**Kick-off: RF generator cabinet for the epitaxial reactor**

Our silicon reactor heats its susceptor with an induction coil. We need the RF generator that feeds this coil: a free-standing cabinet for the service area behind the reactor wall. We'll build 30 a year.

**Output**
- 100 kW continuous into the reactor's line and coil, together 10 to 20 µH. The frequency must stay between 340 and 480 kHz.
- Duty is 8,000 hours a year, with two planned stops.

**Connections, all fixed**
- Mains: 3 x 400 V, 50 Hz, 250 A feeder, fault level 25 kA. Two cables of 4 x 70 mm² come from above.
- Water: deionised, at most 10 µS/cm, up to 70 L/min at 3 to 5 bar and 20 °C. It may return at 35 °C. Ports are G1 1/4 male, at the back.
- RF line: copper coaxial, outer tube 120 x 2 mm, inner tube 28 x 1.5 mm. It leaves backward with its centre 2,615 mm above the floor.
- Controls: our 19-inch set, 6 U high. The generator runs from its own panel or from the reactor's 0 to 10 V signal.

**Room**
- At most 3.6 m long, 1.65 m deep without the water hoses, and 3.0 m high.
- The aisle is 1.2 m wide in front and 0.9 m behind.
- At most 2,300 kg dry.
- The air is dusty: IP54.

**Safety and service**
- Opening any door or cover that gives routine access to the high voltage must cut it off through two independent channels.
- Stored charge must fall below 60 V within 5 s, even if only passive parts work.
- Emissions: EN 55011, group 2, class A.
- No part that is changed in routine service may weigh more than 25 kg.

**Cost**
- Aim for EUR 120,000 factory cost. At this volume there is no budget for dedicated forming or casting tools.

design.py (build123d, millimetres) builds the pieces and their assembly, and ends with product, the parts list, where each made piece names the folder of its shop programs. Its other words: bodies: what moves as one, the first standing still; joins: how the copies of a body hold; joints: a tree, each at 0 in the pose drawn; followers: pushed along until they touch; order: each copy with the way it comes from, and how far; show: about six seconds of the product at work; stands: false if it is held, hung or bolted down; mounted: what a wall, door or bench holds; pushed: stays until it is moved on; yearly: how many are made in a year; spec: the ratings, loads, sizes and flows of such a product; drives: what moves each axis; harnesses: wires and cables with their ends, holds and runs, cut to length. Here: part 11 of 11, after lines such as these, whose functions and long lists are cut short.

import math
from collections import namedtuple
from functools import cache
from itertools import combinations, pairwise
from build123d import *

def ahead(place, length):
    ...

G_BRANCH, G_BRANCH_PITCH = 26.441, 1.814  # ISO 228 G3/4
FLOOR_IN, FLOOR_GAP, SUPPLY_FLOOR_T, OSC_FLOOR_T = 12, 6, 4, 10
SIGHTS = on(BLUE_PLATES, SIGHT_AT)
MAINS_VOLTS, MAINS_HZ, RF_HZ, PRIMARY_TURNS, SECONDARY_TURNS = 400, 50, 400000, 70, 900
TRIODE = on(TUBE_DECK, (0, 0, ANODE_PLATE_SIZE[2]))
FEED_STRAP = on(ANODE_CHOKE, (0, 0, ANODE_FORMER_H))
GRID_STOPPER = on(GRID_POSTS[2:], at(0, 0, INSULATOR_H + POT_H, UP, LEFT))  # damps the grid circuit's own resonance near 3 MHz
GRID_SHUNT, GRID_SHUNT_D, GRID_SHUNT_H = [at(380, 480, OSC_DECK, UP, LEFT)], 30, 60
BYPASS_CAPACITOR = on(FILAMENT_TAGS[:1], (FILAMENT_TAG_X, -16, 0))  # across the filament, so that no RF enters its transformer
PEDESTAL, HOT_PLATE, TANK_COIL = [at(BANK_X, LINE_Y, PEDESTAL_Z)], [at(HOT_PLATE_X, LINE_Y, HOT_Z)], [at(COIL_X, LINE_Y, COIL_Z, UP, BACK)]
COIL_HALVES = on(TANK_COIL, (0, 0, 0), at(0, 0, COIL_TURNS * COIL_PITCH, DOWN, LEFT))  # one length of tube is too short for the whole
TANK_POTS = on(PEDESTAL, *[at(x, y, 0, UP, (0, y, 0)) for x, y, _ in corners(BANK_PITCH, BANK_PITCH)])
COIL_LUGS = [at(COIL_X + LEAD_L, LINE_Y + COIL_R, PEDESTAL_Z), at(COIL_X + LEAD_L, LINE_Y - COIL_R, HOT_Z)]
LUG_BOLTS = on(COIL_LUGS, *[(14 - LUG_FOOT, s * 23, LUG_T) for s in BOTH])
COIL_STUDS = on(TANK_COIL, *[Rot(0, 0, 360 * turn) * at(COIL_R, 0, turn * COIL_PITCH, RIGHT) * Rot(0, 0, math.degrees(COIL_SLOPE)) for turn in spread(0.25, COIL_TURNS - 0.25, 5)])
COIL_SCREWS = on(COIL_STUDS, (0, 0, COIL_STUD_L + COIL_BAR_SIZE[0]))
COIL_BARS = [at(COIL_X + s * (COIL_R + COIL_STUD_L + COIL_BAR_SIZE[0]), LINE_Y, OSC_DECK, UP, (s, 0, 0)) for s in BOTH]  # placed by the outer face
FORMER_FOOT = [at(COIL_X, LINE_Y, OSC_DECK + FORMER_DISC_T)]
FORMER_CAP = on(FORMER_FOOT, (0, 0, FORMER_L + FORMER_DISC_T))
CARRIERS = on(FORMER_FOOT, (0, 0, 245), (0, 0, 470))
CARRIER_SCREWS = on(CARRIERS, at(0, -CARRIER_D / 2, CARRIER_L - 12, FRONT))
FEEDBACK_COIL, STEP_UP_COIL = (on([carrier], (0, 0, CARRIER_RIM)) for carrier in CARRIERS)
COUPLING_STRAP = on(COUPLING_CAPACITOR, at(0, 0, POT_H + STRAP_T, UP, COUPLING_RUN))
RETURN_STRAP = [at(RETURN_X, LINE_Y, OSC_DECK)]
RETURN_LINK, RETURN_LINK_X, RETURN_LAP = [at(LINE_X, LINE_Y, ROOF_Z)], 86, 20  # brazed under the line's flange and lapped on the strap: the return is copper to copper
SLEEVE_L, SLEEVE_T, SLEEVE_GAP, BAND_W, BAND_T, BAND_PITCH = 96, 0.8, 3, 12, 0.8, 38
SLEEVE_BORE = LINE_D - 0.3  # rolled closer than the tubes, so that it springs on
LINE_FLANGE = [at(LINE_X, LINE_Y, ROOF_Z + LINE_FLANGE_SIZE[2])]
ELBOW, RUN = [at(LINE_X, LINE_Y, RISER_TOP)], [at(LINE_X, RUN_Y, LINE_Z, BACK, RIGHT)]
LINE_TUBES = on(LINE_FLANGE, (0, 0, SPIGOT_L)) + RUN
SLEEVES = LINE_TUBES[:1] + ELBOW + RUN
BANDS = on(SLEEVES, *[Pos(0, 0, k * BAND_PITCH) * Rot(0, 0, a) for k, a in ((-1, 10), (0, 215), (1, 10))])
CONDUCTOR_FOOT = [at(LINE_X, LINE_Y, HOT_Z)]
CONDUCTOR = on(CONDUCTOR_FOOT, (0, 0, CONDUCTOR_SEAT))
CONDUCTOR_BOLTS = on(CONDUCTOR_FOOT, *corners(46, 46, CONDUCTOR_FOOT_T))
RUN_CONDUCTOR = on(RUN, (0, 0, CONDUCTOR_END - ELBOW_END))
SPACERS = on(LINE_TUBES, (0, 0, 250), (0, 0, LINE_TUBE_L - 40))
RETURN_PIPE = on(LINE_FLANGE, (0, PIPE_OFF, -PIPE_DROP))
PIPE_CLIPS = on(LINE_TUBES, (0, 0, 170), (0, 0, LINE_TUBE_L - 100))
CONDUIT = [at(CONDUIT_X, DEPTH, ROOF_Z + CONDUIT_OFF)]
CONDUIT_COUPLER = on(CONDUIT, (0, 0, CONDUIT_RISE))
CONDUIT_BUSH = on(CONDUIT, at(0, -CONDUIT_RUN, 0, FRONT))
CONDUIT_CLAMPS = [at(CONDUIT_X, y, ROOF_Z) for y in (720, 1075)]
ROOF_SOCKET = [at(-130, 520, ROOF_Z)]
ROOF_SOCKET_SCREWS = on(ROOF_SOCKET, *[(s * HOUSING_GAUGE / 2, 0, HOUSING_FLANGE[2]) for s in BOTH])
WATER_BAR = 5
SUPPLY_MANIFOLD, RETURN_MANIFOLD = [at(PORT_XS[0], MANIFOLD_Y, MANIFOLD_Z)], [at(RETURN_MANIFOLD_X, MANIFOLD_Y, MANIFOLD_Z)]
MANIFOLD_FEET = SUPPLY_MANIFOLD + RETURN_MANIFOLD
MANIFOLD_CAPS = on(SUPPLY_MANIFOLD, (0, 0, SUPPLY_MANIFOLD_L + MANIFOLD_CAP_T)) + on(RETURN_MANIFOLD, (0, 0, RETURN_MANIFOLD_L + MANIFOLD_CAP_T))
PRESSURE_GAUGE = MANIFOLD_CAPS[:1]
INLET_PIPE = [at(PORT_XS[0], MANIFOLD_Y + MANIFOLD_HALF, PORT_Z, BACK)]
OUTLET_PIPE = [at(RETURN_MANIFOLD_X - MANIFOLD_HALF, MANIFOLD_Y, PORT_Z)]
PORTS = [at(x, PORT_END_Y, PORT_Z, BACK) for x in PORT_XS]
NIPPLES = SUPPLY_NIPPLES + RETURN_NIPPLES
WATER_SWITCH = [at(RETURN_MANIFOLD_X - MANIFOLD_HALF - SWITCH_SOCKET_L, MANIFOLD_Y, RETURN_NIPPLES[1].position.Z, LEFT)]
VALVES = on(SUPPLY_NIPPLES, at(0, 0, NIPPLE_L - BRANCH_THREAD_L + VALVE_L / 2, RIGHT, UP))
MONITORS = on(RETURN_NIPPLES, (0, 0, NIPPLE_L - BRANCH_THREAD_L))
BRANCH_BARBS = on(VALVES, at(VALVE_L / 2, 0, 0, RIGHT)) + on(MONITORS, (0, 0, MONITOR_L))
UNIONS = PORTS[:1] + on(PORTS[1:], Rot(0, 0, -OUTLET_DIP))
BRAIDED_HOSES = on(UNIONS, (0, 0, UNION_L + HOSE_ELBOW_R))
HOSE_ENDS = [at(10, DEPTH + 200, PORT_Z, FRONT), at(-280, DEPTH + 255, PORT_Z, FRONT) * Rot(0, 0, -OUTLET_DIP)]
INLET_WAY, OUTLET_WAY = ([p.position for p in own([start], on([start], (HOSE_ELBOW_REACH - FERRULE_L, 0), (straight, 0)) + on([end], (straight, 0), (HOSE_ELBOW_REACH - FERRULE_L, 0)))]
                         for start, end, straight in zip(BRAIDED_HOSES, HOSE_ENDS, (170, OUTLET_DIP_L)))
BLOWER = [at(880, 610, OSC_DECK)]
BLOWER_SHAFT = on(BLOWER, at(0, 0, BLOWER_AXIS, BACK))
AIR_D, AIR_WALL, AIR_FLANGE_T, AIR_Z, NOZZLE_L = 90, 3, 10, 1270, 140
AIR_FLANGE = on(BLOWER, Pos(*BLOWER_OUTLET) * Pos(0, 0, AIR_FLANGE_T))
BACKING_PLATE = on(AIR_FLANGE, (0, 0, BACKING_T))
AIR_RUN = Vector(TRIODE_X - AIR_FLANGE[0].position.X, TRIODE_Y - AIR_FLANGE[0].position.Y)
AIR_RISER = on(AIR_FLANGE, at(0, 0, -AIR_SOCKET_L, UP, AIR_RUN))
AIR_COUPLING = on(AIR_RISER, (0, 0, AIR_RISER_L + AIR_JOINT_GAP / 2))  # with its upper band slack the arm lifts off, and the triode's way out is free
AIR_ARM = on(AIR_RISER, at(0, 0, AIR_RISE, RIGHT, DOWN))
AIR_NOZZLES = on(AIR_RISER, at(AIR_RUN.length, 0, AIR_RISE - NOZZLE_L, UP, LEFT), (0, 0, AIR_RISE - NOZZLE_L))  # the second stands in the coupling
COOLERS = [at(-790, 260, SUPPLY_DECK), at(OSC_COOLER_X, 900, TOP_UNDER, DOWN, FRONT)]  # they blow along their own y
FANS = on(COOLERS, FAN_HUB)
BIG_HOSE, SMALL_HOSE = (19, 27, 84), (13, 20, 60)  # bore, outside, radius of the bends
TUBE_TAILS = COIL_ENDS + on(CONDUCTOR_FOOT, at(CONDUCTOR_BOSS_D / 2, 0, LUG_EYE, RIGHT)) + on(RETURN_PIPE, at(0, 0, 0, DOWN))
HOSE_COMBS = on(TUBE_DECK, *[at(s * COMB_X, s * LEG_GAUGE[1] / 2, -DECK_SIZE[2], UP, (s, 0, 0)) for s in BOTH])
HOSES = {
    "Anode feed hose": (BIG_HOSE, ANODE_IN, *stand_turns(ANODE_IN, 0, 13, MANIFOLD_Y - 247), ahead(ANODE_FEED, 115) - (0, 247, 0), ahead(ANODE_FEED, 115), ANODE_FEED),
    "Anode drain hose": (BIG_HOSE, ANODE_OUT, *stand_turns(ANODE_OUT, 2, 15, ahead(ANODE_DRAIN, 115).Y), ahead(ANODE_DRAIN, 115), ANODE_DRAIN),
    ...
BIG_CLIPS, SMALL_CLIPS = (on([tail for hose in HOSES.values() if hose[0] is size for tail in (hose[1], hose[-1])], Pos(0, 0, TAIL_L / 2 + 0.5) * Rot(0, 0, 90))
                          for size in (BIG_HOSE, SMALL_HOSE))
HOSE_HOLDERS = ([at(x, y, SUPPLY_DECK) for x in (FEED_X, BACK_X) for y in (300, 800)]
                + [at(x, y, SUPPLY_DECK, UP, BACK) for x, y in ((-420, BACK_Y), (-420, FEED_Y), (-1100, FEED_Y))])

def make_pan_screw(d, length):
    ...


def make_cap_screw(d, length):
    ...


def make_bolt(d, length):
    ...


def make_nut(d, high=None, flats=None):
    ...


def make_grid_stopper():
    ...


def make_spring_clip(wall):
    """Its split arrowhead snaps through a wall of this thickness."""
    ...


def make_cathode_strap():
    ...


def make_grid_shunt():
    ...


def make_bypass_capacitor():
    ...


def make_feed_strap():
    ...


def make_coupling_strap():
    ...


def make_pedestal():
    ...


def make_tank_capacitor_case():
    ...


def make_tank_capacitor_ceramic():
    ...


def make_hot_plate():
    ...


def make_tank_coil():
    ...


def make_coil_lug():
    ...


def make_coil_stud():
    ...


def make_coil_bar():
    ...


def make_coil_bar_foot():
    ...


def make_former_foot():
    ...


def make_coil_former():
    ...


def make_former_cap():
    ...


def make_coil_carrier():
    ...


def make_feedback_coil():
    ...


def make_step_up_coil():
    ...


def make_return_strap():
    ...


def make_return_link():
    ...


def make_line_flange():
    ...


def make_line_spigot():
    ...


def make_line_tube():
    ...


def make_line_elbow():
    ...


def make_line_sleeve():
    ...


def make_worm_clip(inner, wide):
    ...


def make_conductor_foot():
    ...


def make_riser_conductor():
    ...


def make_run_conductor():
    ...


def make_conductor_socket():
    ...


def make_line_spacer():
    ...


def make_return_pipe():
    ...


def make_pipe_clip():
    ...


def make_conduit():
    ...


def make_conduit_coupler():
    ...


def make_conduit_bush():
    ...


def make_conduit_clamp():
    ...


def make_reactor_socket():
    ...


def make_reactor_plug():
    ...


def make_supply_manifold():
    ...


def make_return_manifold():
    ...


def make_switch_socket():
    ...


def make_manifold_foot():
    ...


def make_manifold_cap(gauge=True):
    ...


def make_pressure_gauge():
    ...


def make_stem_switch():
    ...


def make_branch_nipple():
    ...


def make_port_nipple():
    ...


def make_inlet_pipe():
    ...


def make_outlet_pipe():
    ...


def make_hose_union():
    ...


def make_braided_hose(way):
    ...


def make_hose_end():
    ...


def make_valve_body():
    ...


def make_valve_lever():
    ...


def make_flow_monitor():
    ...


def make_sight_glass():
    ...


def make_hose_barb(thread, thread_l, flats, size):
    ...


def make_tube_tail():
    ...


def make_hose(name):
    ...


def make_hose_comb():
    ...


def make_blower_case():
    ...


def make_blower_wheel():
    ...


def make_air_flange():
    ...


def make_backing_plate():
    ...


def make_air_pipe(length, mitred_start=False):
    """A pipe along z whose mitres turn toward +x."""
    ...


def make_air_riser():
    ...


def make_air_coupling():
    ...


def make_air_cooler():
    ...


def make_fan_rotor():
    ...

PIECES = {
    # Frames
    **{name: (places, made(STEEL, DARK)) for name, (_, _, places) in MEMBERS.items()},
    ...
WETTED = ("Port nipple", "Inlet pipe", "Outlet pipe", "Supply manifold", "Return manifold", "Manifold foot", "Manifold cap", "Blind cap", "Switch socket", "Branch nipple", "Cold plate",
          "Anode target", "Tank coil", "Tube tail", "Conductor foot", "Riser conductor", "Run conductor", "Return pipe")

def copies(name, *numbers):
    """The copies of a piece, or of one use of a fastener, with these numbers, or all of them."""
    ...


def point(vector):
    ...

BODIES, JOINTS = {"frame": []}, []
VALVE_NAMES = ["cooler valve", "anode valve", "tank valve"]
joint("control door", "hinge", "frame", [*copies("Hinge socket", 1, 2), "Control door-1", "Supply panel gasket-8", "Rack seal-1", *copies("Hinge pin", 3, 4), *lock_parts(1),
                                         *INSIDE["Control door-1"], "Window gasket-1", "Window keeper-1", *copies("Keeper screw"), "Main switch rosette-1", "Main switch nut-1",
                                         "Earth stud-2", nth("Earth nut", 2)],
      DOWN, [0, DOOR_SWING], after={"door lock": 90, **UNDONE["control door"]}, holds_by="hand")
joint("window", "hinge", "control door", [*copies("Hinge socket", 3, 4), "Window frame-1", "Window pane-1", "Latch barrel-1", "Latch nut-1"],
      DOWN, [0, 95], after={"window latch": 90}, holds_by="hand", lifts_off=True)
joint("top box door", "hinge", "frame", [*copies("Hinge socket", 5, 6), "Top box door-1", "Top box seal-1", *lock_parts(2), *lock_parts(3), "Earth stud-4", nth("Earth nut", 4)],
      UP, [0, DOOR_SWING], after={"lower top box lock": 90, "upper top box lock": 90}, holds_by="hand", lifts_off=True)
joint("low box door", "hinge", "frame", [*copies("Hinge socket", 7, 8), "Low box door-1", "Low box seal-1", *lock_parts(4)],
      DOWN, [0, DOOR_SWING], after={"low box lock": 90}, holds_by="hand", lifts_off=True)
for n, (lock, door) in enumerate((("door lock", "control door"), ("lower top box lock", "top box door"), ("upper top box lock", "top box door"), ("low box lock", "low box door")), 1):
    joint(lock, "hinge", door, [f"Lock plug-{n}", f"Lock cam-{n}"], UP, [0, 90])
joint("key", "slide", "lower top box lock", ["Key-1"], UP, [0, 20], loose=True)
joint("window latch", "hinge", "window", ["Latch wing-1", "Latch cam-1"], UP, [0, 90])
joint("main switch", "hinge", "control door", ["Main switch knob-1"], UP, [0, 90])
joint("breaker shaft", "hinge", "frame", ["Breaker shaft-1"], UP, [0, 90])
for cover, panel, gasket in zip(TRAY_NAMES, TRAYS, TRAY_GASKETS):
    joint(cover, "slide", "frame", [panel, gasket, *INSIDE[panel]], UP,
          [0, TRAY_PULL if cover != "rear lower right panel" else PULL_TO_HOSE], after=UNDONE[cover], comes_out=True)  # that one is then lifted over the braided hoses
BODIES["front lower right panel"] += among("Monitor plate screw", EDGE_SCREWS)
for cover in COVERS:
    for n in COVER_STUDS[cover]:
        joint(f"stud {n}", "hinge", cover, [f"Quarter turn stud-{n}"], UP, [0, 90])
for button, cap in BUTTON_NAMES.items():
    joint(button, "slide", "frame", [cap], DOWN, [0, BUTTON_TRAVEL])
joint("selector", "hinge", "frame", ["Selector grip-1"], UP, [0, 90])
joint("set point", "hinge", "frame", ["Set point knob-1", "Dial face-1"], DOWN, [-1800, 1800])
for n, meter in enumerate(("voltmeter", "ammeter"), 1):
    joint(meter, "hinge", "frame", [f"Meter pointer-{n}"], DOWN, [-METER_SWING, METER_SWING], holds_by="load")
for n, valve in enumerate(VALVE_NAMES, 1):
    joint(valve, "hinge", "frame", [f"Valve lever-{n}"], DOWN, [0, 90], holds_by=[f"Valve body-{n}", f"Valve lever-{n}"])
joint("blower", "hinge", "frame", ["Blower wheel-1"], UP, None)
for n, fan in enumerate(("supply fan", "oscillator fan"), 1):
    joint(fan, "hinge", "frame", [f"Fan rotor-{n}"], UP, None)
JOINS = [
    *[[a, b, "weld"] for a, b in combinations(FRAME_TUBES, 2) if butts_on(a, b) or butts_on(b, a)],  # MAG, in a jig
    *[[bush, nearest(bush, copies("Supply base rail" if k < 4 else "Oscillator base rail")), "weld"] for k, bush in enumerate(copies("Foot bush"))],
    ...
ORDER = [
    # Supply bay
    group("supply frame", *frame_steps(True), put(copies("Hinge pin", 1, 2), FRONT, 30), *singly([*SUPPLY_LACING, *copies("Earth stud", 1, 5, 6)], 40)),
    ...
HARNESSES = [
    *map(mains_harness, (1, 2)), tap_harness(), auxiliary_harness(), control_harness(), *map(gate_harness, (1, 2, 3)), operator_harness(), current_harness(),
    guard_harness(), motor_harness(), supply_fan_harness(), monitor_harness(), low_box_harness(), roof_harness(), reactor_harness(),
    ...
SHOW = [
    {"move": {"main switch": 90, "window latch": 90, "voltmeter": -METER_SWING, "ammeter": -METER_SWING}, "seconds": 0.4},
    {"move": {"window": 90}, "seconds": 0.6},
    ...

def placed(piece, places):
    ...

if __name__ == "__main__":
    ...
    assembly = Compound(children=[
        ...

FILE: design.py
        *placed(make_grid_stopper(), GRID_STOPPER),  # Grid stopper
        *placed(make_grid_shunt(), GRID_SHUNT),  # Grid shunt
        *placed(make_feed_strap(), FEED_STRAP),  # Feed strap
        *placed(make_coupling_strap(), COUPLING_STRAP),  # Coupling strap
        *placed(make_cathode_strap(), TRIODE),  # Cathode strap
        *placed(make_bypass_capacitor(), BYPASS_CAPACITOR),  # Bypass capacitor
        *placed(make_pedestal(), PEDESTAL),  # Pedestal
        *placed(make_tank_capacitor_case(), TANK_POTS),  # Tank capacitor case
        *placed(make_tank_capacitor_ceramic(), TANK_POTS),  # Tank capacitor ceramic
        *placed(make_hot_plate(), HOT_PLATE),  # Tank plate
        *placed(make_tank_coil(), COIL_HALVES),  # Tank coil
        *placed(make_coil_lug(), COIL_LUGS),  # Coil lug
        *placed(make_cap_screw(8, 20), LUG_BOLTS + CONDUCTOR_BOLTS),  # Lug bolt
        *placed(make_coil_stud(), COIL_STUDS),  # Coil stud
        *placed(make_cap_screw(6, 30), COIL_SCREWS),  # Coil screw
        *placed(make_coil_bar(), COIL_BARS),  # Coil bar
        *placed(make_coil_bar_foot(), COIL_BARS),  # Coil bar foot
        *placed(make_former_foot(), FORMER_FOOT),  # Former foot
        *placed(make_coil_former(), FORMER_FOOT),  # Coil former
        *placed(make_coil_carrier(), CARRIERS),  # Coil carrier
        *placed(make_pan_screw(6, 10), CARRIER_SCREWS),  # Carrier screw
        *placed(make_former_cap(), FORMER_CAP),  # Former cap
        *placed(make_feedback_coil(), FEEDBACK_COIL),  # Feedback coil
        *placed(make_step_up_coil(), STEP_UP_COIL),  # Step up coil
        *placed(make_return_strap(), RETURN_STRAP),  # Return strap
        *placed(make_return_link(), RETURN_LINK),  # Return link
        *placed(make_line_flange(), LINE_FLANGE),  # Line flange
        *placed(make_line_spigot(), LINE_FLANGE),  # Line spigot
        *placed(make_line_tube(), LINE_TUBES),  # Line tube
        *placed(make_line_elbow(), ELBOW),  # Line elbow
        *placed(make_line_sleeve(), SLEEVES),  # Line sleeve
        *placed(make_worm_clip(SLEEVE_BORE + 2 * SLEEVE_T, BAND_W), BANDS),  # Band clamp
        *placed(make_conductor_foot(), CONDUCTOR_FOOT),  # Conductor foot
        *placed(make_riser_conductor(), CONDUCTOR),  # Riser conductor
        *placed(make_run_conductor(), RUN_CONDUCTOR),  # Run conductor
        *placed(make_conductor_socket(), RUN_CONDUCTOR),  # Conductor socket
        *placed(make_line_spacer(), SPACERS),  # Line spacer
        *placed(make_return_pipe(), RETURN_PIPE),  # Return pipe
        *placed(make_pipe_clip(), PIPE_CLIPS),  # Pipe clip
        *placed(make_conduit(), CONDUIT),  # Conduit
        *placed(make_conduit_coupler(), CONDUIT_COUPLER),  # Conduit coupler
        *placed(make_conduit_bush(), CONDUIT_BUSH),  # Conduit bush
        *placed(make_conduit_clamp(), CONDUIT_CLAMPS),  # Conduit clamp
        *placed(make_reactor_socket(), ROOF_SOCKET),  # Reactor socket
        *placed(make_pan_screw(3, 8), ROOF_SOCKET_SCREWS),  # Reactor socket screw
        *placed(make_reactor_plug(), ROOF_SOCKET),  # Reactor plug
        *placed(make_supply_manifold(), SUPPLY_MANIFOLD),  # Supply manifold
        *placed(make_return_manifold(), RETURN_MANIFOLD),  # Return manifold
        *placed(make_manifold_foot(), MANIFOLD_FEET),  # Manifold foot
        *placed(make_manifold_cap(), MANIFOLD_CAPS[:1]),  # Manifold cap
        *placed(make_manifold_cap(False), MANIFOLD_CAPS[1:]),  # Blind cap
        *placed(make_switch_socket(), WATER_SWITCH),  # Switch socket
        *placed(make_pressure_gauge(), PRESSURE_GAUGE),  # Pressure gauge
        *placed(make_stem_switch(), WATER_SWITCH),  # Water switch
        *placed(make_inlet_pipe(), INLET_PIPE),  # Inlet pipe
        *placed(make_outlet_pipe(), OUTLET_PIPE),  # Outlet pipe
        *placed(make_port_nipple(), PORTS),  # Port nipple
        *placed(make_branch_nipple(), NIPPLES),  # Branch nipple
        *placed(make_valve_body(), VALVES),  # Valve body
        *placed(make_valve_lever(), VALVES),  # Valve lever
        *placed(make_flow_monitor(), MONITORS),  # Flow monitor
        *placed(make_sight_glass(), SIGHTS),  # Sight glass
        *placed(make_hose_barb(G_BRANCH, 12, 32, BIG_HOSE), BRANCH_BARBS[1::3]),  # Anode barb
        *placed(make_hose_barb(G_BRANCH, 12, 32, SMALL_HOSE), BRANCH_BARBS[::3] + BRANCH_BARBS[2::3]),  # Branch barb
        *placed(make_tube_tail(), TUBE_TAILS),  # Tube tail
        *placed(make_hose("Anode feed hose"), HOSES["Anode feed hose"][1:2]),  # Anode feed hose
        *placed(make_hose("Anode drain hose"), HOSES["Anode drain hose"][1:2]),  # Anode drain hose
        *placed(make_hose("Tank feed hose"), HOSES["Tank feed hose"][1:2]),  # Tank feed hose
        *placed(make_hose("Rear pot hose"), HOSES["Rear pot hose"][1:2]),  # Rear pot hose
        *placed(make_hose("Cross pot hose"), HOSES["Cross pot hose"][1:2]),  # Cross pot hose
        *placed(make_hose("Front pot hose"), HOSES["Front pot hose"][1:2]),  # Front pot hose
        *placed(make_hose("Coil feed hose"), HOSES["Coil feed hose"][1:2]),  # Coil feed hose
        *placed(make_hose("Line feed hose"), HOSES["Line feed hose"][1:2]),  # Line feed hose
        *placed(make_hose("Tank drain hose"), HOSES["Tank drain hose"][1:2]),  # Tank drain hose
        *placed(make_hose("Cold plate hose"), HOSES["Cold plate hose"][1:2]),  # Cold plate hose
        *placed(make_hose("Supply cooler hose"), HOSES["Supply cooler hose"][1:2]),  # Supply cooler hose
        *placed(make_hose("Oscillator cooler hose"), HOSES["Oscillator cooler hose"][1:2]),  # Oscillator cooler hose
        *placed(make_hose("Cooler drain hose"), HOSES["Cooler drain hose"][1:2]),  # Cooler drain hose
        *placed(make_worm_clip(BIG_HOSE[1], 9), BIG_CLIPS),  # Anode hose clip
        *placed(make_worm_clip(SMALL_HOSE[1], 9), SMALL_CLIPS),  # Hose clip
        *placed(make_spring_clip(SUPPLY_FLOOR_T), HOSE_HOLDERS),  # Hose holder
        *placed(make_hose_comb(), HOSE_COMBS),  # Hose comb
        *placed(make_hose_union(), UNIONS),  # Hose union
        *placed(make_braided_hose(INLET_WAY), BRAIDED_HOSES[:1]),  # Inlet hose
        *placed(make_braided_hose(OUTLET_WAY), BRAIDED_HOSES[1:]),  # Outlet hose
        *placed(make_hose_end(), HOSE_ENDS),  # Hose end
        *placed(make_blower_case(), BLOWER),  # Blower case
        *placed(make_blower_wheel(), BLOWER_SHAFT),  # Blower wheel
        *placed(make_air_flange(), AIR_FLANGE),  # Air flange
        *placed(make_backing_plate(), BACKING_PLATE),  # Backing plate
        *placed(make_air_riser(), AIR_RISER),  # Air riser
        *placed(make_air_coupling(), AIR_COUPLING),  # Air coupling
        *placed(make_air_pipe(AIR_RUN.length, True), AIR_ARM),  # Air arm
        *placed(make_air_pipe(NOZZLE_L), AIR_NOZZLES),  # Air nozzle
        *placed(make_air_cooler(), COOLERS),  # Air cooler
        *placed(make_fan_rotor(), FANS),  # Fan rotor
        *placed(make_cap_screw(6, 10), PIECES["Cap screw M6x10"][0]),  # Cap screw M6x10
        *placed(make_cap_screw(6, 12), PIECES["Cap screw M6x12"][0]),  # Cap screw M6x12
        *placed(make_cap_screw(6, 16), PIECES["Cap screw M6x16"][0]),  # Cap screw M6x16
        *placed(make_cap_screw(6, 20), PIECES["Cap screw M6x20"][0]),  # Cap screw M6x20
        *placed(make_cap_screw(10, 20), PIECES["Cap screw M10x20"][0]),  # Cap screw M10x20
        *placed(make_cap_screw(10, 30), PIECES["Cap screw M10x30"][0]),  # Cap screw M10x30
        *placed(make_pan_screw(2.5, 8), PIECES["Pan screw M2.5x8"][0]),  # Pan screw M2.5x8

        *placed(make_pan_screw(4, 10), PIECES["Pan screw M4x10"][0]),  # Pan screw M4x10
        *placed(make_pan_screw(5, 8), PIECES["Pan screw M5x8"][0]),  # Pan screw M5x8
        *placed(make_bolt(8, 16), PIECES["Bolt M8x16"][0]),  # Bolt M8x16
        *placed(make_bolt(8, 20), PIECES["Bolt M8x20"][0]),  # Bolt M8x20
        *placed(make_bolt(10, 20), PIECES["Bolt M10x20"][0]),  # Bolt M10x20
        *placed(make_nut(8), PIECES["Nut M8"][0]),  # Nut M8
        *placed(make_nut(10), PIECES["Nut M10"][0]),  # Nut M10
        *placed(make_nut(12), PIECES["Nut M12"][0]),  # Nut M12
    ])

product = {
    "name": "RF generator cabinet of an epitaxial reactor",
    "yearly": 30,
    "pieces": {name: entry if "bought" in entry else {"folder": name.lower().replace(" ", "_"), **entry} for name, (_, entry) in PIECES.items()},
    "bodies": BODIES,
    "joins": JOINS,
    "joints": JOINTS,
    "followers": [{"joint": "breaker shaft", "between": ["Breaker shaft-1", "Main switch knob-1"], "pushed": True}],
    "drives": [{"joint": "blower", "by": ["Blower case-1", "Blower wheel-1"], "rated": 1.26, "peak": 2.8, "speed": 16800, "brake": False},
               *[{"joint": fan, "by": [f"Air cooler-{n}", f"Fan rotor-{n}"], "rated": 0.3, "peak": 0.5, "speed": 15000, "brake": False}
                 for n, fan in enumerate(("supply fan", "oscillator fan"), 1)]],
    "order": ORDER,
    "stands": False,  # it is levelled on its feet and then bolted down
    "mounted": copies("Bracket packer") + copies("Floor anchor"),
    # Supplies and loads
    #   3 x 400 V, 231 A: two cables 4 x 70, line filter, mains bars, main breaker, link bars, main contactor, fuses, thyristors, anode transformer
    #   3 x 8.9 kV, 9 A, from the anode transformer: diode stacks
    #   12 kV DC, 11 A, from the diode stacks: choke, wall bushing, anode choke, triode; back by cathode strap, return lead and shunt;
    #     across it the earthing switch, the meter divider, and through the surge resistor the filter capacitor with its bleeder
    #   grid current, 2 A: triode, stopper, grid leak, feedback coil, grid shunt, floor
    #   3 x 400 V, 2 A, behind the main breaker and fuses F1: contactor K1 and motor breakers Q1 to Q3 to the blower and both fans
    #   400 V, 8 A, from F1: breaker F2, contactor K2 with the start resistor and then K3, current relay, filament transformer; from it 10 V, 312 A to the triode's head
    #   400 V, 1 A, from F1: breaker F3 to the 24 V supply, and through K4 to the main contactor's coil
    #   24 V DC, 5 A: cards, firing board, lamps, buttons, monitors, leak and temperature switches and small contactors;
    #     through two emergency stops the safety relay, with fifteen two-channel safety switches and the contactors' mirror contacts; from it the earthing switch's coil
    "harnesses": HARNESSES,
    "show": SHOW,
    "spec": {"grams": 2000000,
             "size": [3195, 1815, 2677],  # with boxes, brackets, hoses and line
             "volts": MAINS_VOLTS, "watts": 150000, "ip": 54,
             "meets": ["deionised water"], "bar": WATER_BAR,
             "wetted": [copy for name in WETTED for copy in copies(name)],
             "mates": [[port, "G1 1/4"] for port in copies("Port nipple")],
             "flows": [{"of": "water", "bar": WATER_BAR, "in": point(ahead(PORTS[0], -10)), "out": point(ahead(PORTS[1], -10)), "bore": 14,
                        "open": dict.fromkeys(VALVE_NAMES, 0), "shut": dict.fromkeys(VALVE_NAMES, 90)}]},
}
